Hand-over after the visit to the coastal survey office.

They run wave stations off open coasts and lose data each winter, when no boat can get out. They want a moored, solar-powered, spherical buoy that rides the surface, measures wave height, period and direction and the water's temperature, and reports ashore. They and their partners would take 100 a year.

**Measuring:** heave to ±20 m, wave periods from 2 to 25 s, readings true at up to 60° of roll or pitch, water from 0 to 40 °C.

**Power:** 12 V, 3 W with everything on. It must last 30 days without useful sun, and be opened only once a year.

**Handling:** the boat's rail gate is 1250 mm wide and the storage rack 1150 mm high. The hoist takes 250 kg, with the buoy ready for sea. It will knock against the boat's steel side.

**Sea:** salt, full sun, air from -20 to +50 °C. Sealed to IP68, and it must survive being dragged 8 m under.

**Mooring:** their line ends in a 5/8 inch shackle with a 19 mm pin, which must swing freely.

**Light:** amber, five flashes every 20 s, seen at 3 nautical miles.

**On deck:** a gloved hand starts it, without tools and without opening it. Stored data must be readable with it closed.

**Cost:** they will pay for a professional instrument, but we need to build it for under 14,000 dollars, with no more than 10,000 dollars of special tooling for the whole product.

We are a small marine-instrument workshop. We have no press that takes a hull-sized die, and only a few people for fitting out, so nothing should need long hand work on each buoy.

---

**How big a ball**

The sphere has to float its own contents and still resist the mooring. Thirty days at 3 W is 2.2 kWh. Lead-acid batteries should give that from half their charge, because they age and lose capacity in the cold, so I want over 4.4 kWh. Four 12 V, 100 Ah batteries hold 4.8 kWh and weigh 4 x 26.8 = 107 kg. With hull, dome and equipment I expect about 220 kg.

A 760 mm sphere displaces 236 kg of seawater, which leaves less than 40 kg for the mooring, even with its lighter shell. At 1050 mm, the most that the rack allows with a mooring eye below, hull and dome alone gain about 21 kg and bring me close to the hoist's limit. I take 910 mm: 4/3 x π x 0.455³ x 1025 = 404 kg, so 184 kg is in reserve. It floats with the water at the bumper. For a snatching mooring I allow twice the reserve, rounded up to 4000 N.

**Steel below, clear above**

Panels on the outside would take every knock, and each would need a cable through the hull. Under a clear dome they need neither. A flat array would have to share a top about 545 mm across with the antennas and the light. Ten panels of 330 x 170 mm on the sloping sides of a ten-sided carrier give 0.56 m², leave the top free, and work on any heading. The sides slope at 63°, which suits a low winter sun. A full day at 3 W takes 72 Wh, or six hours of two panels' rated output.

The lower half is 316 stainless steel, 3 mm thick. A pressed bowl needs a die that we can't run. A plastic one couldn't have its eyes, studs and bearers simply welded on. Spinning needs only a former, which suits 100 a year. The hole that the tailstock leaves in the keel gets a welded plug, and an 8 mm doubler covers it.

The tooling limit and the hand work also settle the carrier. Glass laminate on foam would be stiffer, but somebody would lay up each one. I form it from ASA sheet over one tool and trim it on the router. The dome is formed the same way from 15 mm polycarbonate.

**A dome that grows more than its hull**

From 20 to 50 °C the dome's rim grows by 498 x 65e-6 x 30 = 1 mm in radius. Ordinary 9 mm holes leave only 0.5 mm round a stud, less than the dome outgrows the steel, so the rim has sixteen open notches, 16 mm wide, round 8 mm studs. That leaves 4 mm inward and to each side.

The seal is a flat silicone gasket, 8 mm thick and soft (20 Shore A), squeezed by 1.5 mm. A 10 mm steel ring spreads the nuts' load over the 190 mm between studs; at 5 mm it would be eight times softer. I estimate 4 kN a stud, at about 0.15 x 4000 x 0.008 = 5 N m. If gas raises the inside by 0.2 bar, the dome lifts with 12.7 kN, or 0.8 kN a stud against those 4 kN, and the new seal holds; what force the gasket keeps after a hot year must be measured. Water pressure only tightens it.

The flange is cut from 8 mm plate and faced to 6 mm after the bowl is welded on, because welding will warp it. The studs go in after that, welded from below, so no weld stands under the gasket.

**Batteries low, and unable to shift**

Two rows of two would put the battery corners 353 mm from the axis. A cross of one, two and one brings them to 319 mm, so in this bowl it can sit up to 38 mm lower. The batteries' middle is then 201 mm under the hull's centre, and they are half the weight, so the buoy rights itself.

They stand in a folded aluminium tray on three steel bearers. A plate with square tubes under it presses them down through rubber pads. Four posts carry the clamping force from plate to tray, so the nuts can be tight without crushing the tubes: 7.5 kN on 126 mm² of post is 60 MPa, and the alloy yields at 240. The same plate carries the electronics.

Charging gives off hydrogen in a sealed hull. Two palladium cartridges turn it back to water, at worst 0.75 g an hour. Eight hours a day for a year makes 2.2 kg, and the desiccant takes 3 kg. A valve opens outward at 0.2 bar, and a plug opposite lets the hull be flushed before it is opened. Hydrogen can explode from 4% in air, so its level must be measured during charging before release.

**Measuring without a level platform**

A gimballed accelerometer stays level, but it needs damping, free swing to 60° and care in transport. I fix three accelerometers and three rate gyros to one milled block and let software take out the tilt. The block holds them square, and its middle is 5 mm under the hull's centre, so rolling adds little false acceleration. A heave of ±20 m at 12 s is 0.56 g; with gravity that stays inside the ±2 g range. A compass gives the heading. The batteries' wires run as twisted pairs, to keep their field away from it.

**No cable through the hull**

The thermistor sits in a blind well. The off switch is a reed behind the shell, held by a magnet in a key that a hand pulls out. Data leaves by infrared through the dome. Inside, each circuit's round plugs have their own keying; only the two antennas' coaxial plugs are alike. Swapped, they would let the modem send into the GPS antenna, so one pair must become another type.

The light has twelve LEDs in a Fresnel drum with a beam about 22° high, which leaves some room for roll. The carrier's leads are laced for about 2.3 m between two clamps, so it can stand beside the hull while still plugged in.

**Hooks and knocks**

The mooring eye is 16 mm bar with a 36 mm opening for the 19 mm pin. Taken as a built-in beam, 4000 x 52 / 8 = 26 N m on 402 mm³ is 65 MPa, a third of the steel's 205 MPa yield. Fatigue of its welds is still to be worked out. Three lifting eyes sit under the gaps between the bumper's three pieces. One alone must take the whole buoy on a sling that leans 25°: 220 x 9.81 / cos 25° = 2380 N, so I use 2400 N. A hoist jerks in a swell, so eyes and shell must be worked out again for twice that. The bumper is a bought hollow rubber section, bolted to a band under the flange. A zinc anode protects the bare steel.

**Putting it together**

The ledge for the carrier goes in before the flange, whose bore is smaller. After welding, facing, studs and paint come bumper, tray, batteries, hold-down, sensor box and power module. The carrier is plugged in and tested beside the hull, then lifted on. Gasket, dome, ring and nuts follow, tightened in a star. For the yearly service it opens in reverse and gets new desiccant.

**Against the note**

- Width 1100 mm for the 1250 mm gate, and height 1007 mm with the eye for the 1150 mm rack: met, if the cradle, which isn't in the model yet, adds no more than 143 mm.
- Hoist, 250 kg: met by weight. I aimed at 197 kg, but the pieces add up to about 220 kg. The sling adds less than 4.5 kg, so it stays under 225 kg.
- 30 days without sun: met on paper from full batteries, 4800 / 3 / 24 = 67 days, or 33 on half their charge. Measuring stops at 11.8 V, before they are empty. Winter charging is to be tested.
- 12 V and 3 W: an estimate, to be tested.
- Heave and periods: ±20 m stays within the sensors' range from 9 s up, and shorter waves break before they are that high; accuracy, direction and reports ashore to be tested.
- True to 60°: to be tested. In 2 s waves a full ±60° swing could reach 60 x 2π / 2 = 188°/s, so the gyros measure to ±300°/s. Gyros that stop at 80°/s would need the swing to take at least 4.7 s.
- Water temperature: met; the probe covers -5 to 50 °C.
- Air temperature: the dome has room to grow; cold running is to be tested. How hot batteries and electronics get in full sun at 50 °C must be worked out.
- 8 m and IP68: to be tested. A perfect dome at its 6.75 mm foot buckles near 1.21 x 2300 x (6.75/450)² = 0.63 MPa, but real shells can fall to a fifth of that, 0.125 MPa against the load's 0.08. Sheet of 12 mm would save some 3 kg, but leave a 5.4 mm foot and 0.4 / 5 = 0.08 MPa, with nothing left over.
- Light at 3 miles: missed behind the antenna mast, which shades about 17° of the circle. Elsewhere to be tested; I estimate 19 cd against the 15 needed. The lamp must go on top of the mast and the satellite antenna beside it, where its reception is to be tested. Up there the lens comes within millimetres of the dome and its light crosses the wall more aslant, so its room and the 19 cd must be checked in place. Amber LEDs and the five flashes every 20 s have yet to be specified.
- Shackle: met, 19 mm pin in a 36 mm opening.
- Gloved start, closed read-out: the 30 mm key head and the infrared port are there; both are to be tried, with gloves and through the dome.
- Knocks, salt and sun: to be tested. The bumper stands 50 mm outside the flange.
- Yearly opening: the desiccant's capacity allows it; to be proved in service.
- Cost, tooling and hand work: not costed or timed. Before release the buoy must be priced against 14,000 dollars and the tools against 10,000, and welding and wiring timed. The spun bowl, formed plastics, laser-cut parts, and bought bumper and enclosure should keep all three down.

Other compromises remain. Afloat, the lifting eyes are about 100 mm under water, so a sling could only be shackled on from a boat. It therefore stays on at sea, with its ring tied by cord to one eye, up at the rim and off the dome, where a boathook reaches it from deck, and is renewed at each yearly service. Its three legs of 1.5 m are long enough: a third of the way round the bumper is 2π x 550 / 3 = 1150 mm, which leaves 350 mm for the rise from the eye. The cord is thin, so that the hoist's first pull snaps it before it can carry the buoy, because nobody can reach down to untie it. It also bundles the leg of its own eye, which has over a metre to spare and could foul the mooring. Whether it lasts the winter is to be tested. Without batteries the centre of mass rises above the eyes, so the buoy must never be slung empty. On two eyes it would turn over; three evenly spaced ones, turned clear of the relief valve and the plug opposite, keep it upright if somebody does. The modem's lead also fits the spare header on the interface board; swapped, it damages nothing but stays silent, and the radio test shows it; the header still needs its own keying.

The model that follows doesn't draw the sling, and still has the lamp beside the mast. I won't release it until the lamp is moved, the two coaxial pairs differ, the eyes and shell are worked out for the hoist's jerk, the hydrogen is measured, and cost, tooling and hand work are known.

design.py (build123d, millimetres) builds the pieces and their assembly, and ends with product, the parts list, where each made piece names the folder of its shop programs. Part 1 of 3:

FILE: design.py
"""Directional wave buoy: a stainless bowl of batteries and motion sensors under a clear dome with ten solar panels."""
import math

from build123d import *
from build123d.topology import SkipClean


# The buoy is drawn upright, as it floats.
# Heights count from the top of the hull flange, the deck; angles round the buoy count from +x.

# ---------------------------------------------------------------- hull
HULL_R, HULL_WALL = 455, 3
HULL_DROP = 25  # the sphere's centre lies this far under the deck
HULL_DEPTH, SPIN_HOLE = 451, 12  # flat under the doubler and the tailstock's hole in it
KEEL_PLUG_D, KEEL_PLUG_T = 24, 3  # welded into that hole, so that the shell is whole behind the doubler
KEEL_SPIGOT, KEEL_SPIGOT_L = SPIN_HOLE - 0.2, HULL_WALL - 0.5
ZONES = 12  # each hemisphere is drawn in zones of latitude
FLANGE_R, FLANGE_BORE_R, FLANGE_T = 500, 448, 6
FLANGE_STOCK = 8  # faced flat to its thickness once bowl and band are welded to it
STUDS, STUD_R, STUD_D, STUD_H = 16, 485, 8, 36
STUD_SPIGOT, STUD_SPIGOT_L, STUD_THREAD_L = 7.9, 10, 16  # the spigot takes a fillet weld of 4 under the flange
STUD_COLLAR, STUD_COLLAR_H = 10, 3  # seats the stud for welding, and lies within the gasket
BAND_T, BAND_H, BAND_EDGE = 5, 45, 2.4  # round-edged flat bar behind the bumper; its upper edge is the weld's groove
SLING_LEAN, SLING_EDGE = 25, 3  # a sling turns so far round the band's lower edge, and less round the ring's upper one, which is rounded too
LEDGE_R, LEDGE_T, LEDGE_PLAY = 422, 4, 0.1  # ledge under the carrier's foot
LEDGE_SLIT = 4  # lets the ledge spring to the spun bowl before it is welded
LEDGE_Z = LEDGE_T - HULL_DROP
DOUBLER_D, DOUBLER_T = 108, 8
MOORING_ROD, MOORING_R, MOORING_LEG, MOORING_SUNK = 16, 26, 40, 6  # a 5/8 inch shackle swings clear of the doubler
MOORING_HOLES = (16.25, 17)  # one hole places an eye, the wider one takes the scatter of its bend
LIFT_ROD, LIFT_R, LIFT_LEG, LIFT_LATITUDE = 14, 24, 36, -11  # slung with its batteries in, by three legs of 1.5 m, which clear the dome
LIFT_SUNK, LIFT_HOLES = 14, (14.25, 15)  # the legs pass through shell and pad, and are welded to both
EYE_PAD_D, EYE_PAD_T = 100, 6  # spreads a sling's pull inside the shell
GAPS = (110, 230, 350)  # the bumper is open over each lifting eye, and its ends guide the sling
PORT_HOLE, PORT_SPIGOT = 25, 24.8
WELL_AT, WELL_D, WELL_T, WELL_L = (256, -28), 60, 4, 22  # angle and latitude of the thermistor's well
PROBE_THREAD, PROBE_PITCH, PROBE_DEPTH, WELL_DEPTH = 10, 1, 12, 20  # M10 x 1
PURGE_AT, RELIEF_AT = (150, -13), (330, -13)  # plug and relief valve lie opposite, so that a purge sweeps the hull
PURGE_D, PURGE_T, PURGE_L = 40, 8, 10
PURGE_THREAD, PURGE_PITCH, SEAL_T = 19.05, 25.4 / 16, 2.5  # 3/4-16 UNF
ANODE_AT, ANODE, ANODE_WEB, ANODE_RECESS = (192, -13), (80, 56, 25), 12, 28  # zinc, which guards the bare steel and its crevices
ANODE_BOSS, ANODE_BOSS_T, ANODE_RELIEF, ANODE_STUD_L = 24, 3, 16, 25  # the anode bears on this boss, bare metal to metal
KEY_AT = (282, -9)
SOCKET_D, SOCKET_BORE, SOCKET_L, SOCKET_FLOOR = 28, 19.6, 22, 2  # the floor keeps the sea out of the joint with the shell
VENT_D, VENT_Z = 2.5, 8  # lets the air out from behind the key's O-ring
KEY_SHANK, KEY_REACH, KEY_HEAD, KEY_L = 19.4, 19.5, 30, 44
KEY_WAIST, KEY_WAIST_Z = 18, (25, 37)
KEY_GROOVE, KEY_GROOVE_Z = 16, (9, 11.7)  # for an O-ring 16 x 2, squeezed by 10%
MAGNET_D, MAGNET_L, MAGNET_SEAT = 12, 6, 12.2  # the magnet is bedded in epoxy
DECK = HULL_DROP + HULL_DEPTH + DOUBLER_T + MOORING_LEG - MOORING_SUNK + MOORING_R + MOORING_ROD / 2

# ---------------------------------------------------------------- bumper, gasket, dome and ring
BUMPER_H, BUMPER_WALL, BUMPER_NOSE, BUMPER_ARC = 50, 8, 24, 115
BUMPER_BOLTS, BUMPER_PITCH, BUMPER_ACCESS = 5, 26.25, 20
BUMPER_Z = -BUMPER_H / 2
M8_CLEAR = 9
GASKET_R, GASKET_BORE_R, GASKET_T, GASKET_SQUEEZE = 496, 450, 8, 1.5  # 20 Shore A; squeezed by 19% at the studs and 16% between them
GASKET_HOLE = STUD_COLLAR + 0.5
DOME_R, DOME_RIM_R, DOME_FILLET = 455, 498, 10
DOME_WALL = 9.4  # the mean of a wall that is formed 15 thick at the crown and 6.75 at the foot; it is drawn even
DOME_SEAT_R, DOME_SEAT_T = 467, 5  # the rim is milled flat for the ring, to less than its thinnest
DOME_SEAT_FILLET = 1  # the cutter leaves it in the seat's corner, which is drawn sharp
DOME_Z = GASKET_T - GASKET_SQUEEZE
NOTCH_W = 16  # open notches let the polycarbonate grow
# The ring has no stop, so its nuts take up the scatter of gasket and rim: they are tightened in a star, with anti-seize,
# until the gasket has given its squeeze at every stud, which takes about 5 N m and 4 kN.
RING_R, RING_BORE_R, RING_T = 500, 470, 10
RING_Z = DOME_Z + DOME_SEAT_T

# ---------------------------------------------------------------- panel carrier and what stands on it
FACETS, FACET_SLOPE = 10, 63
CARRIER_TOP, CARRIER_APOTHEM = 296, 272
CARRIER_CORE = 261  # the cones between the facets stand on the corners of this decagon
CARRIER_WALL = 5.5
CARRIER_KNEE, SKIRT_SLOPE, CARRIER_FILLET, HEEL_FILLET, FOOT_R = -5, 80, 11, 4, 446
FOOT_SCREW_R, FOOT_WASHER = 439, (4.3, 12, 1.6)
FOOT_NOTCH_R, FOOT_NOTCH_W = 438, 6  # open notches let the carrier grow in the sun
PANEL_W, PANEL_L, PANEL_T, PANEL_DOWN = 170, 330, 3, 5
CELLS, CELL, CELL_GAP, CELL_T, RIBBON_W = (3, 12), (50, 22), 2.5, 0.4, 1.5
PANEL_BEAD = 5  # rolled edge along each end
LEAD_DOWN, LEAD_BOSS, LEAD_BOSS_L, LEAD_HOLE = 65, 20, 10, 24  # each panel's lead passes through its facet
PLANE_D, PLANE_T, PLANE_POST_R, PLANE_POST_L, PLANE_POST_HOLE = 160, 2, 46, 20, 5
MAST_D, MAST_H, MAST_THREAD, MAST_PITCH, MAST_SPIGOT, MAST_BORE = 50, 52, 20, 1.5, 18, 12  # the carrier is raised by it until hands go under its foot
MAST_RELIEF, MAST_RELIEF_W, MAST_HOLE = 17.5, 3, 20.5
ANTENNA_D, ANTENNA_H, ANTENNA_THREAD, ANTENNA_STUD = 76, 75, 16, 14
ANTENNA_TAPPED, ANTENNA_DRILLED = 16, 22
DIODE_BOARD_D, DIODE_BOARD_HOLE, DIODE_PLUG_R, DIODE_OUT = 150, 26, 66, (28, 0)
BEACON_R, BEACON_ANGLE = 170, -18
BEACON_D, BEACON_T, BEACON_PILOT, BEACON_PILOT_H, BEACON_SCREW_R = 140, 10, 75.6, 3, 62
LENS_D, LENS_H, LENS_BORE, LENS_DEPTH, LENS_FLANGE, LENS_FLANGE_T = 90, 74, 76, 56, 110, 4
LENS_CROWN, LENS_SCREW_R = 18, 50
# a Fresnel drum: its convex belt, level with the LEDs, narrows their beam to 22 degrees on the horizon, which leaves room for the roll
BELT_H, BELT_R, PRISM_PITCH, PRISM_SLOPES = 16, 21, 4, (26, 35, 42)
LAMP_BOARD_D, LAMP_POST_R, LAMP_POST_L, LAMP_LED_R, LEDS, LED_AXIS = 70, 18, 25, 24, 12, 3
LEAD_WAY = 12
GPS_AT, GPS_D, GPS_H, GPS_THREAD, GPS_HOLE = (0, 200), 80, 18, 12, 12.5
IR_AT, IR_SIZE, IR_SCREWS, IR_TAPPED = (-195, 0), (60, 32, 22), [(-20, 0), (20, 0)], 12

# ---------------------------------------------------------------- batteries and their frame
BATTERY, BATTERY_GAP, BATTERY_LID = (306, 173, 205), 2, 28
BATTERY_INSET, BATTERY_SIDE_INSET, BATTERY_VENT = 2, 1.5, 18  # the case stands in from its lid, which has two vents
POST_X, POST_Y, POST_D, POST_H, LUG_T, LUG_L = 128, 62, 20, 15, 1, 28
FUSED_LUG_L, FUSE_HOLDER_D, BOOT_D, BOOT_H = 68, 13, 25, 23  # on each plus post
BATTERIES = [(0, BATTERY[1] + BATTERY_GAP), (-(BATTERY[0] + BATTERY_GAP) / 2, 0),
             ((BATTERY[0] + BATTERY_GAP) / 2, 0), (0, -BATTERY[1] - BATTERY_GAP)]
TRAY_Z, TRAY_T, TRAY_BEND, TRAY_LIP = -335, 4, 5, 40
TRAY_ROOM = 11  # from the cases to each lip, which is 9 from the catalogue size; batteries that are all 2 larger leave 8
TRAY_END = BATTERY[0] + BATTERY_GAP / 2 - BATTERY_INSET + TRAY_ROOM  # inner faces of the lips
TRAY_SIDE = 1.5 * BATTERY[1] + BATTERY_GAP - BATTERY_SIDE_INSET + TRAY_ROOM
TRAY_CHEEK = BATTERY[0] / 2 - BATTERY_INSET + TRAY_ROOM
LIP_PAD, LIP_PAD_BEVEL = (40, 30, 15), (16, 11)  # sponge takes up that room, squeezed by 27%, and its bevel leads a battery in
END_PADS, SIDE_PADS = (-52, 52), (-100, 100)
END_LIP_W, SIDE_LIP_W, CHEEK_Y, TRAY_EAR = 150, 270, (208, 250), (215, 195)
TIE_X, TIE_Y, TIE_L, TIE_Z, TIE_HOLE = 195, 175, 300, -48, 11
# The posts pass through the pressers, so that the nuts (12 N m, 7.5 kN) clamp washer, plate, post and tray, and no hollow section;
# the hold-down then stands rigid on the hull.
TIE_POST, TIE_POST_WALL, TIE_WASHER = 22, 2, (8.4, 21, 4)
POST_HOLE, POST_LEAD_IN, PRESSER_PAST = TIE_POST + 1, 0.5, 25
TIES = [(sx * TIE_X, sy * TIE_Y) for sx in (1, -1) for sy in (1, -1)]
BEARER_T, BEARER_BEND, BEARER_W, BEARER_H, BEARER_TIP = 4, 4, 50, 55, 250
BEARER_Y, KEEL_BEARER_Y = TIE_Y - BEARER_W / 2, -BEARER_W / 2  # every battery stands over a bearer
WELD_NUT, WELD_NUT_COLLAR, WELD_NUT_HOLE = (14, 6.5), (10.4, 0.9), 10.5  # DIN 929 M8
MAT_T, MAT_INSET = 3, 7
MAT_SQUEEZE = 0.1
BATTERY_Z = TRAY_Z + TRAY_T + MAT_T - MAT_SQUEEZE
BATTERY_TOP = BATTERY_Z + BATTERY[2]
PRESSER, PRESSER_WALL, CROSS_X = 30, 2, 165  # a frame of tubes that the tie rods pass through
PRESSER_L, CROSS_L = 2 * (TIE_X + PRESSER_PAST), 2 * TIE_Y - PRESSER
PAD_L, PAD_T, PAD_SQUEEZE = 90, 25, 6  # 40 Shore A; each presses with five times its battery's weight, or three if that is 2 low
PRESSERS = [(0, TIE_Y, 0), (0, -TIE_Y, 0), (CROSS_X, 0, 90), (-CROSS_X, 0, 90)]
PLATE_X, PLATE_W, PLATE_T, PLATE_CORNER, PLATE_WINDOW = (-270, 295), 390, 4, 20, (280, 190)
PLATE_Z = BATTERY_TOP + PAD_T - PAD_SQUEEZE + PRESSER
PLATE_TOP = PLATE_Z + PLATE_T
TIE_POST_L = PLATE_Z - TRAY_Z - TRAY_T
RECOMBINERS, RECOMBINER_D, RECOMBINER_H, RECOMBINER_STUD = [(-245, 60), (-245, -60)], 40, 70, 18

# ---------------------------------------------------------------- sensor box
BOX, BOX_WALL, BOX_CORNER, BOX_RIM, BOX_RIM_T, LID_H = (350, 290, 135), 4, 20, 10, 8, 18
LID_SCREWS = [(sx * (BOX[0] / 2), sy * (BOX[1] / 2)) for sx in (1, -1) for sy in (1, -1)]
FOOT_T, FOOT_SIZE = 3, (60, 24)
FEET = [(sx * 195, sy * 115) for sx in (1, -1) for sy in (1, -1)]
BOX_Z = PLATE_TOP + FOOT_T
PLUG_PITCH, PLUG_Z, PLUG_HOLE, COAX_Z, COAX_HOLE = 47, 88, 27.5, 48, 13
BOX_SOCKET_X = [(2.5 - k) * PLUG_PITCH for k in range(6)]  # power, beacon, spare, service, thermistor, infrared
# the plugs of each circuit have a second key at an angle of their own, so that none fits another's socket
CODES = {"power": 40, "battery": 60, "solar": 80, "reed": 100, "beacon": 120, "probe": 140, "infrared": 160, "service": 180}
BOX_CIRCUITS = ["power", "beacon", "service", "service", "probe", "infrared"]
CODE_R, CODE_KEY, CODE_PLAY = 10.5, 3, 0.2
TETHER_L, TETHER_W, TETHER_T = 50, 5, 1.2
CAP_DROP, CAP_SWINGS = 66, (142, 240)  # the cap of a socket in use hangs by its tether; those of the battery sockets lie aside
# At worst the recombiners make 0.75 g of water an hour, or 2.2 kg in a year of 8 hours' float a day;
# the desiccant takes 3 kg before the air reaches 60%, and is changed at the yearly service.
DESICCANT_AT, DESICCANT = (-105, 0), (150, 250, 100)
LOUVRES, LOUVRE, LOUVRE_PITCH = 9, (110, 12, 2), 24  # its membrane lies behind them
COAX_X = [PLUG_PITCH, -PLUG_PITCH]  # satellite, GPS
SOCKET_TAIL, PLUG_TAIL, COAX_TAIL, COAX_PLUG_TAIL = 20, 66, 16, 42
BOSS_H, CHASSIS, CHASSIS_T = 6, (330, 270), 2
CHASSIS_SCREWS = [(sx * 150, sy * 121) for sx in (1, -1) for sy in (1, -1)]
CHASSIS_Z = BOX_Z + BOX_WALL + BOSS_H
BLOCK = (60, 96, 50)  # holds the motion sensors at right angles
BLOCK_SCREWS = [(sx * 20, sy * 30) for sx in (1, -1) for sy in (1, -1)]
BLOCK_DOWELS, DOWEL_D, DOWEL_L, DOWEL_DEPTH, DOWEL_HOLE = [(0, -30), (0, 30)], 4, 10, 7, 4.1
ACCEL_SEATS = [Plane((BLOCK[0] / 2, 0, BLOCK[2] / 2), (0, 0, 1), (1, 0, 0)),
               Plane((0, BLOCK[1] / 2, BLOCK[2] / 2), (0, 0, 1), (0, 1, 0)),
               Plane((0, -22, BLOCK[2]), (0, 1, 0), (0, 0, 1))]
GYRO_SEATS = [Plane((-BLOCK[0] / 2, 0, BLOCK[2] / 2), (0, 1, 0), (-1, 0, 0)),
              Plane((0, -BLOCK[1] / 2, BLOCK[2] / 2), (1, 0, 0), (0, -1, 0)),
              Plane((0, 28, BLOCK[2]), (1, 0, 0), (0, 0, 1))]
ACCEL_BORE, ACCEL_DEPTH, ACCEL_SCREW_R, ACCEL_H, SENSOR_FLANGE_T = 25.5, 7, 17.5, 15, 3
GYRO_SCREWS, GYRO_H = [(-18, 0), (18, 0)], 20
M3_TAPPED, M4_TAPPED = 7, 10
MODEM_AT, MODEM, MODEM_SCREWS = (120, 15), (81, 162, 28), [(sx * 30, sy * 65) for sx in (1, -1) for sy in (1, -1)]
COMPASS_AT, COMPASS, COMPASS_SCREWS = (0, 110), (114, 46, 28), [(-48, 0), (48, 0)]
RECEIVER_AT, RECEIVER, RECEIVER_SCREWS = (20, -110), (71, 41, 12), [(-28, 0), (28, 0)]
BOARD_T, BOARD_POST, BOARD_HOLE, WIRE_PLUG_H = 1.6, 10, 3.2, 7
MAIN_AT, MAIN_BOARD = (-114, 5), (98, 190)
PC104, PC104_Y, PC104_POST = (90.2, 95.9), 45, 15  # PC/104 outline and holes
PC104_HOLES = [(-40, -42.9), (40, -42.9), (-36.2, 42.9), (37.5, 42.9)]
STACK_HOLES = [(x, y + PC104_Y) for x, y in PC104_HOLES]
MAIN_HOLES = [(-43, -89), (43, -89)]
MAIN_PLUGS = {name: (22 * (k % 4 - 1.5), 18 * (k // 4) - 78) for k, name in enumerate(
    ["infrared", "thermistor", "service", "power", "spare", "beacon", "receiver", "gyro y",
     "modem", "accel z", "accel x", "gyro x", "computer", "compass", "accel y", "gyro z"])}
PC104_PLUG = (-22, -38)

# ---------------------------------------------------------------- power distribution module
PDM_X, PDM, PDM_T, PDM_BEND, PDM_RELIEF = 210, (68, 250, 140), 2, 2, 5
PDM_EAR, PDM_EAR_X = 36, (12, 58)
PDM_SCREWS = [(x, sy * (PDM[1] / 2 + PDM_EAR - 10)) for x in (22, 48) for sy in (1, -1)]
PDM_SOCKET_X, PDM_SOCKET_Z, SOLAR_Y = 27, (100, 52), 72
MODULE_CIRCUITS = ["battery", "battery", "power", "reed", "solar"]
COVER_LIP, COVER_PLAY = 23, 0.5  # the cover hangs by its top lip; its side lips clear the case
COVER_SCREW_X, COVER_SCREW_Y, COVER_HOLE = 57, (35, 105), 4
COVER_X = PDM[0] + 1.5 + PDM_T  # the cover's bends clear the case's edges
REGULATOR, REGULATOR_Z, REGULATOR_FLANGE = (152, 55, 34), 39, 2
REGULATOR_SCREWS = [(sx * 70, sy * 18) for sx in (1, -1) for sy in (1, -1)]
POWER_AT, POWER_BOARD = (-18, 101), (130, 58)
POWER_HOLES = [(sx * 60, sy * 24) for sx in (1, -1) for sy in (1, -1)]
POWER_PLUGS = {"battery 1": (44, 14), "battery 2": (44, -14), "regulator": (-17, -20), "load": (-30, 18), "reed": (-54, 0)}
POWER_PLUG_H = 11

# ---------------------------------------------------------------- clips that hold the cables
LEAD_CLIP, CABLE_CLIP, PAIR_CLIP = (3.5, 45), (5, 25), (8, 9)  # bore, and reach from the bonded face
CLIP_BASE, CLIP_WALL, CLIP_W = 16, 1.5, 8
LEAD_CLIP_R, CLIP_FROM_HOLE, GPS_DETOUR = 115, 45, (88, 32, 96)
# The carrier's five leads are laced side by side for 2.3 m between two clamps, so that it is set down beside the hull while they are plugged.
# A nylon recoil tube is laced in with them, and draws the slack back into a coil over the box's lid.
LANES = {"recoil": -17, "infrared": -10, "GPS": -5, "satellite": 0, "beacon": 5, "solar": 11}
LACED_X, LACED_W, LACED_T, SOLAR_D, RECOIL_PAST = -3, 36, 8, 7, 20
TOP_CLAMP_Y, LID_CLAMP_Y, LOOP_Y, LOOP_DROP = -215, -90, (-265, 110), 60
COIL_R, COIL_Y, COIL_TURNS, COIL_PITCH = 85, 40, 3, 10

# ---------------------------------------------------------------- standard parts
PITCH = {3: 0.5, 4: 0.7, 5: 0.8, 6: 1, 8: 1.25}
CLEAR = {3: 3.4, 4: 4.5, 5: 5.5, 8: M8_CLEAR}
CAP_HEAD = {3: (5.5, 3, 2.5), 4: (7, 4, 3), 5: (8.5, 5, 4), 8: (13, 8, 6)}  # head, its height, key
BUTTON_HEAD = {3: (5.7, 1.65, 2), 4: (7.6, 2.2, 2.5), 5: (9.5, 2.75, 3)}
PAN_HEAD = {4: (8, 3.1)}
WASHER = {4: (4.3, 9, 0.8), 6: (6.4, 12, 0.5), 8: (8.4, 16, 1.6)}  # bore, outside, thickness
CLINCH = {3: (4.2, 6.3, 1.5), 4: (5.4, 7.9, 2), 5: (6.4, 8.7, 2)}  # shank, body, its height
STANDOFF_D, WASHER_T = 4.2, WASHER[8][2]

ON = (Align.CENTER, Align.CENTER, Align.MIN)
UNDER = (Align.CENTER, Align.CENTER, Align.MAX)
FLIP = Rot(180, 0, 0)


def polar(r, angle):
    return r * math.cos(math.radians(angle)), r * math.sin(math.radians(angle))


def circle_of(r, count, start=0):
    return [polar(r, start + 360 * k / count) for k in range(count)]


def half_section(points):
    """The half section of a round piece, from (radius, height) corners."""
    with BuildSketch(Plane.XZ) as section:
        with BuildLine():
            Polyline(*points, close=True)
        make_face()
    return section.sketch


def meridian(radius, start, end):
    """Arcs of a sphere's section from one latitude to another; gives both ends."""
    step = (end - start) / ZONES
    for k in range(ZONES):
        ThreePointArc(*(polar(radius, start + (k + part) * step) for part in (0, 0.5, 1)))
    return polar(radius, start), polar(radius, end)


def on_hull(angle, latitude, radius):
    """A frame that far from the hull's centre, with z pointing outward and x along the parallel."""
    return Rot(0, 0, angle) * Rot(0, 90 - latitude, 0) * Pos(0, 0, radius) * Rot(0, 0, 90)


def seat(radius, rim):
    """How far from a sphere's centre a flat ring of that radius lies on it."""
    return math.sqrt(radius ** 2 - rim ** 2)


# ================================================================ hull
LIFT_SEATS = [on_hull(angle, LIFT_LATITUDE, HULL_R) * Rot(0, 0, 90) for angle in GAPS]
HULL_HOLES = [*((on_hull(*port, HULL_R), PORT_HOLE) for port in (WELL_AT, PURGE_AT, RELIEF_AT)),
              *((at * Pos(side * LIFT_R, 0), d) for at in LIFT_SEATS for side, d in zip((1, -1), LIFT_HOLES))]


def make_hull_bowl():
    inner, rim = HULL_R - HULL_WALL, HULL_DROP - FLANGE_T
    floor = HULL_DEPTH - HULL_WALL
    with SkipClean(), BuildPart() as bowl:
        with BuildLine(Plane.XZ) as section:
            outside = meridian(HULL_R, -math.degrees(math.asin(HULL_DEPTH / HULL_R)), 0)
            inside = meridian(inner, -math.degrees(math.asin(floor / inner)), 0)
            Polyline(outside[0], (SPIN_HOLE / 2, -HULL_DEPTH), (SPIN_HOLE / 2, -floor), inside[0])
            Polyline(outside[1], (HULL_R, rim), (inner, rim), inside[1])
        revolve(Face(section.wire()), Axis.Z, clean=False)
        for at, d in HULL_HOLES:
            with BuildSketch(at):
                Circle(d / 2)
            extrude(amount=2 * HULL_WALL, both=True, clean=False, mode=Mode.SUBTRACT)
    return bowl.part


KEEL_PLUG_PROFILE = [(KEEL_SPIGOT / 2 - 0.5, -KEEL_SPIGOT_L), (KEEL_SPIGOT / 2, 0.5 - KEEL_SPIGOT_L), (KEEL_SPIGOT / 2, 0),
                     (KEEL_PLUG_D / 2, 0), (KEEL_PLUG_D / 2, KEEL_PLUG_T)]


def make_keel_plug():
    with BuildPart() as plug:
        revolve(half_section([(0, -KEEL_SPIGOT_L), *KEEL_PLUG_PROFILE, (0, KEEL_PLUG_T)]), Axis.Z)
    return plug.part


def flat_ring(outer, inner, thickness, hole_r, holes, hole_d):
    with BuildPart() as ring:
        with BuildSketch():
            Circle(outer)
            Circle(inner, mode=Mode.SUBTRACT)
        extrude(amount=thickness)
        with PolarLocations(hole_r, holes):
            Hole(hole_d / 2)
    return ring.part


def make_hull_flange():
    return flat_ring(FLANGE_R, FLANGE_BORE_R, FLANGE_T, STUD_R, STUDS, STUD_D)


STUD_PROFILE = [(STUD_D / 2 - 1, STUD_H), (STUD_D / 2, STUD_H - 1), (STUD_D / 2, STUD_COLLAR_H), (STUD_COLLAR / 2, STUD_COLLAR_H),
                (STUD_COLLAR / 2, 0), (STUD_SPIGOT / 2, 0), (STUD_SPIGOT / 2, 0.5 - STUD_SPIGOT_L), (STUD_SPIGOT / 2 - 0.5, -STUD_SPIGOT_L)]


def make_stud():
    with BuildPart() as stud:
        revolve(half_section([(0, STUD_H), *STUD_PROFILE, (0, -STUD_SPIGOT_L)]), Axis.Z)
    return stud.part


def make_ledge():
    with BuildPart() as ledge:
        add(flat_ring(HULL_R - HULL_WALL - LEDGE_PLAY, LEDGE_R, LEDGE_T, FOOT_SCREW_R, FACETS, 4))
        with BuildSketch(), Locations((0, FOOT_SCREW_R)):
            Rectangle(LEDGE_SLIT, 2 * (HULL_R - LEDGE_R))
        extrude(amount=LEDGE_T, mode=Mode.SUBTRACT)
    return ledge.part


BOLT_ANGLES = [BUMPER_PITCH * (k - (BUMPER_BOLTS - 1) / 2) for k in range(BUMPER_BOLTS)]
BUMPERS = [gap + 180 / len(GAPS) for gap in GAPS]  # the middle of each piece
RIM_BOLTS = [middle + angle for middle in BUMPERS for angle in BOLT_ANGLES]


def make_rim_band():
    with BuildPart() as band:
        with BuildSketch(Plane.XZ), Locations((FLANGE_R, 0)):
            RectangleRounded(BAND_T, BAND_H, BAND_EDGE, align=Align.MAX)
        revolve(axis=Axis.Z)
        with Locations(*(Pos(0, 0, BUMPER_Z + FLANGE_T) * on_hull(a, 0, FLANGE_R) for a in RIM_BOLTS)):
            Hole(M8_CLEAR / 2, 2 * BAND_T)
    return band.part


def eye_plate(across, thickness, spread, holes):
    with BuildPart() as plate:
        Cylinder(across / 2, thickness, align=ON)
        for side, d in zip((1, -1), holes):
            with Locations((side * spread, 0)):
                Hole(d / 2)
    return plate.part


def make_doubler():
    return eye_plate(DOUBLER_D, DOUBLER_T, MOORING_R, MOORING_HOLES)


def make_eye_pad():
    return eye_plate(EYE_PAD_D, EYE_PAD_T, LIFT_R, LIFT_HOLES)


def staple(rod, radius, leg):
    """A U of round bar that stands on both ends."""
    with BuildPart() as eye:
        with BuildLine(Plane.XZ) as path:
            Line((-radius, 0), (-radius, leg))
            ThreePointArc((-radius, leg), (0, leg + radius), (radius, leg))
            Line((radius, leg), (radius, 0))
        with BuildSketch(), Locations((-radius, 0)):
            Circle(rod / 2)
        sweep(path=path.wire())
    return eye.part


def make_mooring_eye():
    return staple(MOORING_ROD, MOORING_R, MOORING_LEG)


def make_lifting_eye():
    return staple(LIFT_ROD, LIFT_R, LIFT_LEG)


def port_profile(across, thick, spigot, edge):
    """Outside of a boss that is welded into the hull: from the spigot's end to the outer face."""
    r, s = across / 2, PORT_SPIGOT / 2
    return [(s - 1, -spigot), (s, 1 - spigot), (s, 0), (r, 0), (r, thick - edge), (r - edge, thick)]


WELL_PROFILE = port_profile(WELL_D, WELL_T, WELL_L, 1.5)
PURGE_PROFILE = port_profile(PURGE_D, PURGE_T, PURGE_L, 1)


def make_thermistor_well():
    core = (PROBE_THREAD - PROBE_PITCH) / 2
    bore = [(0, WELL_DEPTH + 0.6 * core), (core, WELL_DEPTH), (core, PROBE_DEPTH), (PROBE_THREAD / 2, PROBE_DEPTH), (PROBE_THREAD / 2, 0)]
    with BuildPart() as well:
        revolve(half_section([*WELL_PROFILE, (0, WELL_T), *((r, z - WELL_L) for r, z in bore)]), Axis.Z)
    return well.part


def make_purge_boss():
    with BuildPart() as boss:
        revolve(half_section([(0, -PURGE_L), *PURGE_PROFILE, (0, PURGE_T)]), Axis.Z)
        Hole(PURGE_THREAD / 2)
    return boss.part


def make_relief_valve():
    with BuildPart() as valve:
        add(hex_bolt(PURGE_THREAD, 14, 27, 7))
        Cylinder(11, 20, align=ON)
        chamfer(valve.edges().group_by(Axis.Z)[-1], 1.5)
        with Locations(*(Pos(0, 0, 13) * on_hull(angle, 0, 11) for angle in range(0, 360, 90))):
            Hole(2, 3)  # outlets
    return valve.part


def make_anode_stud():
    with BuildPart() as stud:
        Cylinder(ANODE_BOSS / 2, ANODE_BOSS_T, align=ON)
        Cylinder(4, ANODE_BOSS_T + ANODE_STUD_L, align=ON)
        chamfer(stud.edges().group_by(Axis.Z)[-1], 0.6)
        Cylinder(ANODE_RELIEF / 2, 0.5, align=ON, mode=Mode.SUBTRACT)
    return stud.part


def make_anode():
    with BuildPart() as anode:
        with BuildSketch():
            RectangleRounded(*ANODE[:2], 10)
        extrude(amount=ANODE[2], taper=8)
        fillet(anode.edges().group_by(Axis.Z)[-1], 4)
        with Locations((0, 0, ANODE[2])):
            CounterBoreHole(M8_CLEAR / 2, ANODE_RECESS / 2, ANODE[2] - ANODE_WEB)
    return anode.part


def make_hull_socket():
    with BuildPart() as socket:
        Cylinder(SOCKET_D / 2, SOCKET_L, align=ON)
        with BuildSketch(Plane.XY.offset(SOCKET_FLOOR)):
            Circle(SOCKET_BORE / 2)
        extrude(amount=SOCKET_L, mode=Mode.SUBTRACT)
        chamfer(socket.edges().group_by(Axis.Z)[-1], 1)
        with Locations(Plane.YZ * Pos(0, VENT_Z, SOCKET_D / 2)):
            Hole(VENT_D / 2, SOCKET_D / 2)
    return socket.part


KEY_PROFILE = [(KEY_SHANK / 2 - 1, 0), (KEY_SHANK / 2, 1), (KEY_SHANK / 2, KEY_REACH), (KEY_HEAD / 2, KEY_REACH),
               (KEY_HEAD / 2, KEY_L - 2), (KEY_HEAD / 2 - 2, KEY_L)]


def make_key():
    with BuildPart() as key:
        revolve(half_section([(0, 0), *KEY_PROFILE, (0, KEY_L)]), Axis.Z)
        for root, (low, high) in ((KEY_GROOVE, KEY_GROOVE_Z), (KEY_WAIST, KEY_WAIST_Z)):
            groove = half_section([(root / 2, low), (KEY_HEAD, low), (KEY_HEAD, high), (root / 2, high)])
            revolve(groove, Axis.Z, mode=Mode.SUBTRACT)
        Hole(MAGNET_SEAT / 2, MAGNET_L)
    return key.part


# ================================================================ bumper, gasket, dome and ring
def make_bumper():
    with BuildPart() as bumper:
        for inset, mode in ((0, Mode.ADD), (BUMPER_WALL, Mode.SUBTRACT)):
            with BuildSketch(Plane.XZ.rotated((0, 0, -BUMPER_ARC / 2))) as section:
                with Locations((FLANGE_R + BUMPER_H / 2, 0)):
                    Rectangle(BUMPER_H - 2 * inset, BUMPER_H - 2 * inset)
                fillet(section.vertices().group_by(Axis.X)[-1], BUMPER_NOSE - inset)
            revolve(axis=Axis.Z, revolution_arc=BUMPER_ARC, mode=mode)
        with Locations(*(on_hull(a, 0, FLANGE_R + BUMPER_H) for a in BOLT_ANGLES)):
            Hole(BUMPER_ACCESS / 2, 2 * BUMPER_WALL)
            Hole(M8_CLEAR / 2, BUMPER_H + 1)
    return bumper.part


def make_gasket():
    return flat_ring(GASKET_R, GASKET_BORE_R, GASKET_T, STUD_R, STUDS, GASKET_HOLE)


def dome_face(depth, rim):
    """The dome's section at a depth under its outside, from the rim to the crown; gives both ends."""
    radius, level, bend = DOME_R - depth, DOME_Z + DOME_WALL - depth, DOME_FILLET + depth
    latitude = math.degrees(math.asin((level + bend) / (radius + bend)))
    foot, crown = meridian(radius, latitude, 90)
    toe = (polar(radius + bend, latitude)[0], level)
    RadiusArc(foot, toe, -bend)
    Line(toe, (rim, level))
    return (rim, level), crown


def make_dome():
    with SkipClean(), BuildPart() as dome:
        with BuildLine(Plane.XZ) as section:
            for outside, inside in zip(dome_face(0, DOME_RIM_R), dome_face(DOME_WALL, DOME_RIM_R)):
                Line(outside, inside)
        revolve(Face(section.wire()), Axis.Z, clean=False)
        with BuildSketch(Plane.XZ), Locations((DOME_SEAT_R, RING_Z)):
            Rectangle(RING_R - DOME_SEAT_R, DOME_WALL, align=Align.MIN)
        revolve(axis=Axis.Z, clean=False, mode=Mode.SUBTRACT)
        with BuildSketch(), PolarLocations(STUD_R + NOTCH_W, STUDS):
            SlotCenterToCenter(2 * NOTCH_W, NOTCH_W)
        extrude(amount=RING_Z + 1, clean=False, mode=Mode.SUBTRACT)
    return dome.part


def make_clamping_ring():
    with BuildPart() as ring:
        add(flat_ring(RING_R, RING_BORE_R, RING_T, STUD_R, STUDS, M8_CLEAR))
        fillet(ring.faces().sort_by(Axis.Z)[-1].outer_wire().edges(), SLING_EDGE)
    return ring.part


# ================================================================ panel carrier
FACET_FRAMES = [Rot(0, 0, 360 * k / FACETS) * Pos(CARRIER_APOTHEM, 0, CARRIER_TOP) * Rot(0, FACET_SLOPE, 0) for k in range(FACETS)]
BEACON_AT = Pos(*polar(BEACON_R, BEACON_ANGLE))
BEACON_SCREWS = circle_of(BEACON_SCREW_R, 3, 60)
PLANE_POSTS = circle_of(PLANE_POST_R, 4, 45)
TOP_HOLES = [((0, 0), MAST_HOLE), (GPS_AT, GPS_HOLE), (IR_AT, LEAD_WAY), (polar(BEACON_R, BEACON_ANGLE), LEAD_WAY),
             *((at, PLANE_POST_HOLE) for at in PLANE_POSTS),
             *((tuple((BEACON_AT * Pos(*at)).position)[:2], CLEAR[4]) for at in BEACON_SCREWS),
             *(((IR_AT[0] + x, IR_AT[1] + y), CLEAR[4]) for x, y in IR_SCREWS)]


def carrier_face(depth, rim):
    """The carrier's section through a facet, at a depth under its outside; gives both ends."""
    run = lambda rise, slope: rise / math.tan(math.radians(slope))
    shift = lambda turn: depth * math.tan(math.radians(turn / 2))
    foot_z = LEDGE_Z + CARRIER_WALL
    knee = CARRIER_APOTHEM + run(CARRIER_TOP - CARRIER_KNEE, FACET_SLOPE)
    heel = knee + run(CARRIER_KNEE - foot_z, SKIRT_SLOPE)
    inward = polar(depth / math.cos(math.radians((SKIRT_SLOPE - FACET_SLOPE) / 2)), 90 - (FACET_SLOPE + SKIRT_SLOPE) / 2)
    corners = [(CARRIER_CORE, CARRIER_TOP - depth), (CARRIER_APOTHEM - shift(FACET_SLOPE), CARRIER_TOP - depth),
               (knee - inward[0], CARRIER_KNEE - inward[1]), (heel - shift(SKIRT_SLOPE), foot_z - depth), (rim, foot_z - depth)]
    convex = CARRIER_FILLET + CARRIER_WALL - depth
    FilletPolyline(*corners, radius=[convex, convex, HEEL_FILLET + depth])
    return corners[0], corners[-1]


def ten_sided(section, low, high):
    """A section drawn along each facet and turned round each corner, with the middle filled from low to high."""
    half = CARRIER_CORE * math.tan(math.pi / FACETS)
    with BuildPart() as sector:
        extrude(section, half, both=True)
        revolve(Pos(0, half) * section, Axis((CARRIER_CORE, half, 0), (0, 0, 1)), 360 / FACETS)
    with BuildPart() as shell:
        with BuildSketch(Plane.XY.offset(low)):
            RegularPolygon(CARRIER_CORE, FACETS, major_radius=False, rotation=180 / FACETS)
        extrude(amount=high - low)
        with PolarLocations(0, FACETS):
            add(sector.part)
    return shell.part


def make_panel_carrier():
    with BuildLine(Plane.XZ) as section:
        for outside, inside in zip(carrier_face(0, FOOT_R + 1), carrier_face(CARRIER_WALL, FOOT_R + 1)):
            Line(outside, inside)
    with BuildPart() as carrier:
        add(ten_sided(Face(section.wire()), CARRIER_TOP - CARRIER_WALL, CARRIER_TOP))
        Cylinder(FOOT_R, 3 * CARRIER_TOP, mode=Mode.INTERSECT)
        with Locations(*(frame * Pos(LEAD_DOWN, 0) for frame in FACET_FRAMES)):
            Hole(LEAD_HOLE / 2, 2 * CARRIER_WALL)
        with BuildSketch(Plane.XY.offset(LEDGE_Z)), PolarLocations(FOOT_NOTCH_R + FOOT_NOTCH_W, FACETS):
            SlotCenterToCenter(2 * FOOT_NOTCH_W, FOOT_NOTCH_W)
        extrude(amount=CARRIER_WALL + 1, mode=Mode.SUBTRACT)
        for at, d in TOP_HOLES:
            with Locations((*at, CARRIER_TOP)):
                Hole(d / 2, 2 * CARRIER_WALL)
    return carrier.part


def make_solar_panel():
    with BuildPart() as panel:
        with BuildSketch():
            RectangleRounded(PANEL_L, PANEL_W, 2)
        extrude(amount=PANEL_T)
        with BuildSketch(Plane.XZ), Locations(*((side * (PANEL_L / 2 - PANEL_BEAD / 2 - 0.5), PANEL_T) for side in (1, -1))):
            Circle(PANEL_BEAD / 2)
        extrude(amount=PANEL_W / 2 - 2, both=True)
        with Locations((LEAD_DOWN - PANEL_DOWN - PANEL_L / 2, 0)):
            Cylinder(LEAD_BOSS / 2, LEAD_BOSS_L, align=UNDER)
    return panel.part


def ribbons():
    """The tinned ribbons that run down each string of cells, and the bus across their ends."""
    pitch, length = CELL[0] + CELL_GAP, CELLS[1] * (CELL[1] + CELL_GAP) + CELL_GAP
    with BuildSketch() as comb:
        with GridLocations(1, pitch, 1, CELLS[0]):
            Rectangle(length, RIBBON_W)
        with Locations((length / 2, 0)):
            Rectangle(RIBBON_W, (CELLS[0] - 1) * pitch + RIBBON_W)
    return comb.sketch


def make_panel_cells():
    with BuildPart() as cells:
        with BuildSketch(), GridLocations(CELL[1] + CELL_GAP, CELL[0] + CELL_GAP, CELLS[1], CELLS[0]):
            Rectangle(CELL[1], CELL[0])
        extrude(amount=CELL_T)
        extrude(ribbons(), CELL_T)
    return cells.part


def make_panel_ribbons():
    with BuildPart() as comb:
        extrude(ribbons(), CELL_T / 2)
    return comb.part


def make_ground_plane():
    with BuildPart() as plane:
        Cylinder(PLANE_D / 2, PLANE_T, align=ON)
        Hole(MAST_HOLE / 2)
        with Locations(*PLANE_POSTS):
            Hole(STANDOFF_D / 2)
    return plane.part


MAST_PROFILE = [(MAST_THREAD / 2 - 1, -MAST_SPIGOT), (MAST_THREAD / 2, 1 - MAST_SPIGOT), (MAST_THREAD / 2, 0),
                (MAST_D / 2, 0), (MAST_D / 2, MAST_H - 1), (MAST_D / 2 - 1, MAST_H)]


def make_antenna_mast():
    core = (ANTENNA_THREAD - MAST_PITCH) / 2
    bore = [(ANTENNA_THREAD / 2, MAST_H), (ANTENNA_THREAD / 2, MAST_H - ANTENNA_TAPPED), (core, MAST_H - ANTENNA_TAPPED),
            (core, MAST_H - ANTENNA_DRILLED), (MAST_BORE / 2, MAST_H - ANTENNA_DRILLED - 0.6 * (core - MAST_BORE / 2)),
            (MAST_BORE / 2, -MAST_SPIGOT)]
    relief = [(MAST_RELIEF / 2, 0), (MAST_THREAD, 0), (MAST_THREAD, -MAST_RELIEF_W), (MAST_RELIEF / 2, -MAST_RELIEF_W)]
    with BuildPart() as mast:
        revolve(half_section(MAST_PROFILE + bore), Axis.Z)
        revolve(half_section(relief), Axis.Z, mode=Mode.SUBTRACT)
    return mast.part


def make_satellite_antenna():
    with BuildPart() as antenna:
        revolve(half_section([(0, 0), (ANTENNA_D / 2 - 8, 0), (ANTENNA_D / 2, 10), (ANTENNA_D / 2, 30),
                              (ANTENNA_D / 2 - 2, 31), (ANTENNA_D / 2 - 10, ANTENNA_H), (0, ANTENNA_H)]), Axis.Z)
        fillet(antenna.edges().group_by(Axis.Z)[-1], 26)
        Cylinder(ANTENNA_THREAD / 2, ANTENNA_STUD, align=UNDER)
    return antenna.part


def make_gps_antenna():
    with BuildPart() as antenna:
        Cone(GPS_D / 2, GPS_D / 2 - 5, GPS_H, align=ON)
        fillet(antenna.edges().group_by(Axis.Z)[-1], 12)
        Cylinder(GPS_THREAD / 2, 14, align=UNDER)
    return antenna.part


def make_infrared_port():
    with BuildPart() as port:
        Box(*IR_SIZE, align=ON)
        fillet(port.edges().filter_by(Axis.X).group_by(Axis.Z)[-1], 9)
        with BuildSketch(port.faces().sort_by(Axis.X)[0]):
            Circle(7)
        extrude(amount=-2, mode=Mode.SUBTRACT)
        with Locations(*IR_SCREWS):
            Hole(2, IR_TAPPED)
    return port.part


BEACON_PROFILE = [(BEACON_PILOT / 2 - 1, BEACON_T + BEACON_PILOT_H), (BEACON_PILOT / 2, BEACON_T + BEACON_PILOT_H - 1),
                  (BEACON_PILOT / 2, BEACON_T), (BEACON_D / 2 - 2, BEACON_T), (BEACON_D / 2, BEACON_T - 2), (BEACON_D / 2, 0)]
LENS_SCREWS, LAMP_POSTS = circle_of(LENS_SCREW_R, 3), circle_of(LAMP_POST_R, 3)


def make_beacon_base():
    with BuildPart() as base:
        revolve(half_section([(0, BEACON_T + BEACON_PILOT_H), *BEACON_PROFILE, (0, 0)]), Axis.Z)
        Hole(LEAD_WAY / 2)
        with Locations(*BEACON_SCREWS):
            Hole(2)
        with Locations(*LENS_SCREWS, *LAMP_POSTS):
            Hole(1.5)
    return base.part


LENS_AXIS = BEACON_PILOT_H + LAMP_POST_L + BOARD_T + LED_AXIS


def prisms(side):
    """Corners of the lens from the belt's edge over the prisms, upward or downward."""
    corners = [(LENS_D / 2 - BELT_R + seat(BELT_R, BELT_H / 2), BELT_H / 2), (LENS_D / 2, BELT_H / 2)]
    for k, slope in enumerate(PRISM_SLOPES, 1):
        level = BELT_H / 2 + k * PRISM_PITCH
        corners += [(LENS_D / 2 - PRISM_PITCH * math.tan(math.radians(slope)), level), (LENS_D / 2, level)]
    return [(r, LENS_AXIS + side * level) for r, level in corners]


def make_beacon_lens():
    lower, upper = prisms(-1), prisms(1)
    with BuildPart() as lens:
        with BuildSketch(Plane.XZ):
            with BuildLine():
                Polyline(*upper, (LENS_D / 2, LENS_H), (0, LENS_H), (0, 0), (LENS_FLANGE / 2, 0), (LENS_FLANGE / 2, LENS_FLANGE_T),
                         (LENS_D / 2, LENS_FLANGE_T), *reversed(lower))
                ThreePointArc(lower[0], (LENS_D / 2, LENS_AXIS), upper[0])
            make_face()
        revolve(axis=Axis.Z)
        fillet(lens.edges().group_by(Axis.Z)[-1], LENS_CROWN)
        Hole(LENS_BORE / 2, LENS_DEPTH)
        with Locations(*LENS_SCREWS):
            Hole(CLEAR[3] / 2)
    return lens.part


def make_lamp_board():
    with BuildPart() as board:
        Cylinder(LAMP_BOARD_D / 2, BOARD_T, align=ON)
        with Locations(*LAMP_POSTS):
            Hole(BOARD_HOLE / 2)
    return board.part


def make_diode_board():
    with BuildPart() as board:
        Cylinder(DIODE_BOARD_D / 2, BOARD_T, align=ON)
        Hole(DIODE_BOARD_HOLE / 2)
        with Locations(*PLANE_POSTS):
            Hole(BOARD_HOLE / 2)
    return board.part


# ================================================================ batteries and their frame
def bent_corner(leg, height, thickness, radius):
    """The section of a bend: outer corner at the origin, one leg along -x, the other up."""
    with BuildSketch() as section:
        with BuildLine():
            for inset, bend in ((0, radius + thickness), (thickness, radius)):
                Line((-leg, inset), (-inset - bend, inset))
                RadiusArc((-inset - bend, inset), (-inset, inset + bend), -bend)
                Line((-inset, inset + bend), (-inset, height))
            Line((-leg, 0), (-leg, thickness))
            Line((0, height), (-thickness, height))
        make_face()
    return section.sketch


def lip(at, outward, up, width, height, thickness, radius):
    """A flange bent up from an edge of a sheet; at is the middle of the bend's outer corner."""
    plane = Plane(at, outward, Vector(outward).cross(Vector(up)))
    with BuildPart() as flange:
        extrude(plane * bent_corner(radius + thickness + 1, height, thickness, radius), width / 2, both=True)
    return flange.part


def bearer_reach(y):
    """The radius of the hull at a web that stands at y, and half the length that is left at its bend."""
    arc = seat(HULL_R - HULL_WALL, max(abs(y), abs(y + BEARER_T))) - 0.1
    return arc, seat(arc, TRAY_Z + HULL_DROP - BEARER_T - BEARER_BEND)


def bearer_angle(y):
    """An angle with its web at y, whose ends follow the hull; origin on the top face, over the web's back."""
    arc, end = bearer_reach(y)
    with BuildPart() as angle:
        section = bent_corner(BEARER_W, BEARER_H, BEARER_T, BEARER_BEND)
        extrude(Plane((0, 0, 0), (0, -1, 0), (1, 0, 0)) * section, end, both=True)
        with BuildSketch(Plane.XZ), Locations((0, -HULL_DROP - TRAY_Z)):
            Circle(arc)
        extrude(amount=BEARER_W, both=True, mode=Mode.INTERSECT)
    return angle.part


def make_bearer():
    zone, end = BEARER_T + BEARER_BEND, bearer_reach(BEARER_Y)[1]
    with BuildPart() as bearer:
        add(bearer_angle(BEARER_Y))
        with BuildSketch():
            for side in (1, -1):
                Polygon(*[(side * end, zone), (side * end, BEARER_W), (side * BEARER_TIP, BEARER_W)][::side], align=None)
        extrude(amount=-BEARER_T, mode=Mode.SUBTRACT)
        with Locations((TIE_X, BEARER_W / 2), (-TIE_X, BEARER_W / 2)):
            Hole(WELD_NUT_HOLE / 2)
    return bearer.part


def make_keel_bearer():
    return bearer_angle(KEEL_BEARER_Y)


def make_weld_nut():
    collar, collar_h = WELD_NUT_COLLAR
    with BuildPart() as nut:
        add(hex_nut(8, *WELD_NUT))
        Cylinder(collar / 2, collar_h, align=UNDER)
        Hole(4)
    return nut.part


def quartered(points):
    """An outline that is symmetric both ways, from its corners in the first quarter."""
    half = points + [(-x, y) for x, y in reversed(points)]
    return half + [(-x, -y) for x, y in half]


# each lip of the tray: the middle of its inner face, the way it faces, its width, and where its pads lie along it
TRAY_LIPS = [*(((s * TRAY_END, 0), (s, 0), END_LIP_W, END_PADS) for s in (1, -1)),
             *(((sx * TRAY_CHEEK, sy * sum(CHEEK_Y) / 2), (sx, 0), CHEEK_Y[1] - CHEEK_Y[0], (0,)) for sx in (1, -1) for sy in (1, -1)),
             *(((0, s * TRAY_SIDE), (0, s), SIDE_LIP_W, SIDE_PADS) for s in (1, -1))]
TRAY_FLOOR = quartered([(TRAY_END - TRAY_BEND, END_LIP_W / 2), (TRAY_END - 20, END_LIP_W / 2), (TRAY_EAR[0], TIE_Y - 20), TRAY_EAR,
                        (TRAY_CHEEK - 12, TRAY_EAR[1]), (TRAY_CHEEK - 12, CHEEK_Y[0]), (TRAY_CHEEK - TRAY_BEND, CHEEK_Y[0]),
                        (TRAY_CHEEK - TRAY_BEND, CHEEK_Y[1]), (SIDE_LIP_W / 2, CHEEK_Y[1]), (SIDE_LIP_W / 2, TRAY_SIDE - TRAY_BEND)])

def make_battery_tray():
    with BuildPart() as tray:
        with BuildSketch():
            Polygon(*TRAY_FLOOR, align=None)
        extrude(amount=TRAY_T)
        for (x, y), (u, v), width, _ in TRAY_LIPS:
            add(lip((x + u * TRAY_T, y + v * TRAY_T, 0), (u, v, 0), (0, 0, 1), width, TRAY_LIP, TRAY_T, TRAY_BEND))
        with Locations(*TIES):
            Hole(TIE_HOLE / 2)
    return tray.part


def make_tray_mat():
    with BuildPart() as mat:
        with BuildSketch() as cross:
            Rectangle(2 * (TRAY_END - MAT_INSET), END_LIP_W)
            Rectangle(SIDE_LIP_W, 2 * (TRAY_SIDE - MAT_INSET))
            fillet(cross.vertices(), 10)
        extrude(amount=MAT_T)
    return mat.part


def make_lip_pad():
    """Origin in the middle of the bonded face's upper edge."""
    (length, height, thick), (drop, run) = LIP_PAD, LIP_PAD_BEVEL
    with BuildPart() as pad:
        with BuildSketch(Plane.YZ):
            Polygon((0, 0), (0, thick - run), (-drop, thick), (-height, thick), (-height, 0), align=None)
        extrude(amount=length / 2, both=True)
    return pad.part


def make_battery():
    length, width, height = BATTERY
    with BuildPart() as battery:
        with BuildSketch():
            RectangleRounded(length - 2 * BATTERY_INSET, width - 2 * BATTERY_SIDE_INSET, 5)
        extrude(amount=height - BATTERY_LID)
        with BuildSketch(), GridLocations(1, 18, 1, 4):
            Rectangle(length, 5)
        extrude(amount=height - BATTERY_LID)
        with BuildSketch(Plane.XY.offset(height)):
            RectangleRounded(length, width, 6)
        extrude(amount=-BATTERY_LID)
        with Locations((POST_X, POST_Y, height), (-POST_X, POST_Y, height)):
            Cylinder(POST_D / 2, POST_H, align=ON)
            with Locations((0, 0, POST_H)):
                Hole(3, POST_H - 1)
        with Locations((POST_X, -POST_Y, height), (-POST_X, -POST_Y, height)):
            CounterBoreHole(3, BATTERY_VENT / 2, 1.5, 4)
    return battery.part


def lug_with_barrel(length, barrel):
    with BuildPart() as lug:
        with BuildSketch():
            Circle(7)
            Rectangle(LUG_L - 10, 6, align=(Align.MIN, Align.CENTER))
            Circle(3.2, mode=Mode.SUBTRACT)
        extrude(amount=LUG_T)
        with BuildSketch(Plane.YZ.offset(length)), Locations((0, 3)):
            Circle(barrel / 2)
        extrude(amount=LUG_L / 2 - length)
    return lug.part


def make_ring_lug():
    return lug_with_barrel(LUG_L, 6.4)


def make_fused_lug():
    return lug_with_barrel(FUSED_LUG_L, FUSE_HOLDER_D)


def make_post_boot():
    with BuildPart() as boot:
        Cylinder(BOOT_D / 2, BOOT_H, align=ON)
        fillet(boot.edges().group_by(Axis.Z)[-1], 3)
        Hole(POST_D / 2 - 0.2, BOOT_H - 2)
        with Locations((BOOT_D / 2, 0)):
            Box(BOOT_D / 2, 7, POST_H + 2 * LUG_T, align=ON, mode=Mode.SUBTRACT)
    return boot.part


def square_tube(length, holes=()):
    with BuildPart() as tube:
        with BuildSketch(Plane.YZ):
            Rectangle(PRESSER, PRESSER)
            Rectangle(PRESSER - 2 * PRESSER_WALL, PRESSER - 2 * PRESSER_WALL, mode=Mode.SUBTRACT)
        extrude(amount=length / 2, both=True)
        for x in holes:
            with Locations(Pos(x, 0, -PRESSER / 2) * FLIP):
                CounterSinkHole(POST_HOLE / 2, POST_HOLE / 2 + POST_LEAD_IN, counter_sink_angle=90)
    return tube.part


def make_presser():
    return square_tube(PRESSER_L, (TIE_X, -TIE_X))


def make_cross_presser():
    return square_tube(CROSS_L)


def make_tie_post():
    return washer(TIE_POST - 2 * TIE_POST_WALL, TIE_POST, TIE_POST_L)


def make_presser_pad():
    with BuildPart() as pad:
        with BuildSketch():
            RectangleRounded(PAD_L, PRESSER, 3)
        extrude(amount=PAD_T)
    return pad.part


PLATE_NUTS = FEET + [(PDM_X + x, y) for x, y in PDM_SCREWS]


def make_equipment_plate():
    with BuildPart() as plate:
        with BuildSketch():
            with Locations((sum(PLATE_X) / 2, 0)):
                RectangleRounded(PLATE_X[1] - PLATE_X[0], PLATE_W, PLATE_CORNER)
            RectangleRounded(*PLATE_WINDOW, 2 * PLATE_CORNER, mode=Mode.SUBTRACT)
        extrude(amount=PLATE_T)
        with Locations(*TIES):
            Hole(TIE_HOLE / 2)
        with Locations(*PLATE_NUTS):
            Hole(CLINCH[5][0] / 2)
        with Locations(*RECOMBINERS):
            Hole(M8_CLEAR / 2)
    return plate.part


def make_recombiner():
    with BuildPart() as cartridge:
        add(hex_bolt(8, RECOMBINER_STUD, 32, 8))
        with Locations((0, 0, 8)):
            Cylinder(RECOMBINER_D / 2, RECOMBINER_H - 8, align=ON)  # sintered wall, which is also its flame trap
        fillet(cartridge.edges().group_by(Axis.Z)[-1], 4)
    return cartridge.part


# ================================================================ sensor box
def box_outline(grow):
    """The enclosure's plan, grown or shrunk: a rectangle with its corners cut off for the lid's screws."""
    with BuildSketch() as plan:
        Rectangle(BOX[0] + 2 * grow, BOX[1] + 2 * grow)
        chamfer(plan.vertices(), BOX_CORNER / 2 + 0.6 * grow)
        fillet(plan.vertices(), 6 + grow)
    return plan.sketch


def make_sensor_box():
    length, width, height = BOX
    front = Plane.XZ.offset(width / 2)
    with BuildPart() as box:
        extrude(box_outline(0), height)
        with BuildSketch(Plane.XY.offset(height)):
            RectangleRounded(length + 2 * BOX_RIM, width + 2 * BOX_RIM, BOX_RIM)
        extrude(amount=-BOX_RIM_T)
        with Locations(*((x, y, height) for x, y in LID_SCREWS)):
            Cylinder(8, 22, align=UNDER)
            Hole(2.5, 14)
        extrude(Pos(0, 0, BOX_WALL) * box_outline(-BOX_WALL), height, mode=Mode.SUBTRACT)
        with Locations(*CHASSIS_SCREWS):
            Cylinder(8, BOX_WALL + BOSS_H, align=ON)
            with Locations((0, 0, BOX_WALL + BOSS_H)):
                Hole(2.5, 8)
        with Locations(*(front * Pos(x, PLUG_Z) for x in BOX_SOCKET_X)):
            Hole(PLUG_HOLE / 2, BOX_WALL)
        with Locations(*(front * Pos(x, COAX_Z) for x in COAX_X)):
            Hole(COAX_HOLE / 2, BOX_WALL)
    return box.part


def make_box_lid():
    with BuildPart() as lid:
        with BuildSketch():
            RectangleRounded(BOX[0] + 2 * BOX_RIM, BOX[1] + 2 * BOX_RIM, BOX_RIM)
        extrude(amount=LID_H)
        fillet(lid.edges().group_by(Axis.Z)[-1], 3)
        extrude(box_outline(-BOX_WALL), LID_H - BOX_WALL, mode=Mode.SUBTRACT)
        with Locations(*((x, y, LID_H) for x, y in LID_SCREWS)):
            CounterBoreHole(CLEAR[5] / 2, 5, 6)
    return lid.part


def make_box_foot():
    with BuildPart() as foot:
        with BuildSketch(), Locations((12 - FOOT_SIZE[0] / 2, 0)):
            RectangleRounded(*FOOT_SIZE, 6)
        extrude(amount=FOOT_T)
        Hole(CLEAR[5] / 2)
    return foot.part


def shifted(at, points):
    return [(at[0] + x, at[1] + y) for x, y in points]


UNIT_SCREWS = shifted(MODEM_AT, MODEM_SCREWS) + shifted(COMPASS_AT, COMPASS_SCREWS) + shifted(RECEIVER_AT, RECEIVER_SCREWS)
CHASSIS_POSTS = shifted(MAIN_AT, STACK_HOLES + MAIN_HOLES)


def make_chassis():
    with BuildPart() as chassis:
        with BuildSketch():
            RectangleRounded(*CHASSIS, 12)
        extrude(amount=CHASSIS_T)
        for places, d in ((CHASSIS_SCREWS, CLEAR[5]), (BLOCK_SCREWS, CLEAR[4]), (BLOCK_DOWELS, DOWEL_HOLE),
                          (UNIT_SCREWS, CLEAR[3]), (CHASSIS_POSTS, STANDOFF_D)):
            with Locations(*places):
                Hole(d / 2)
    return chassis.part


ACCEL_SCREWS = [frame.location * Pos(*at) for frame in ACCEL_SEATS for at in circle_of(ACCEL_SCREW_R, 3)]
GYRO_FIXINGS = [frame.location * Pos(*at) for frame in GYRO_SEATS for at in GYRO_SCREWS]


def make_sensor_block():
    with BuildPart() as block:
        with BuildSketch():
            RectangleRounded(*BLOCK[:2], 3)
        extrude(amount=BLOCK[2])
        with Locations(*ACCEL_SEATS):
            Hole(ACCEL_BORE / 2, ACCEL_DEPTH)
        for places, d, depth in ((ACCEL_SCREWS + GYRO_FIXINGS, 3, M3_TAPPED), (BLOCK_SCREWS, 4, M4_TAPPED)):
            with Locations(*places):
                Hole(d / 2, depth)
                Hole((d - PITCH[d]) / 2, depth + 3 * PITCH[d])
        with Locations(*BLOCK_DOWELS):
            Hole(DOWEL_D / 2, DOWEL_DEPTH)
    return block.part
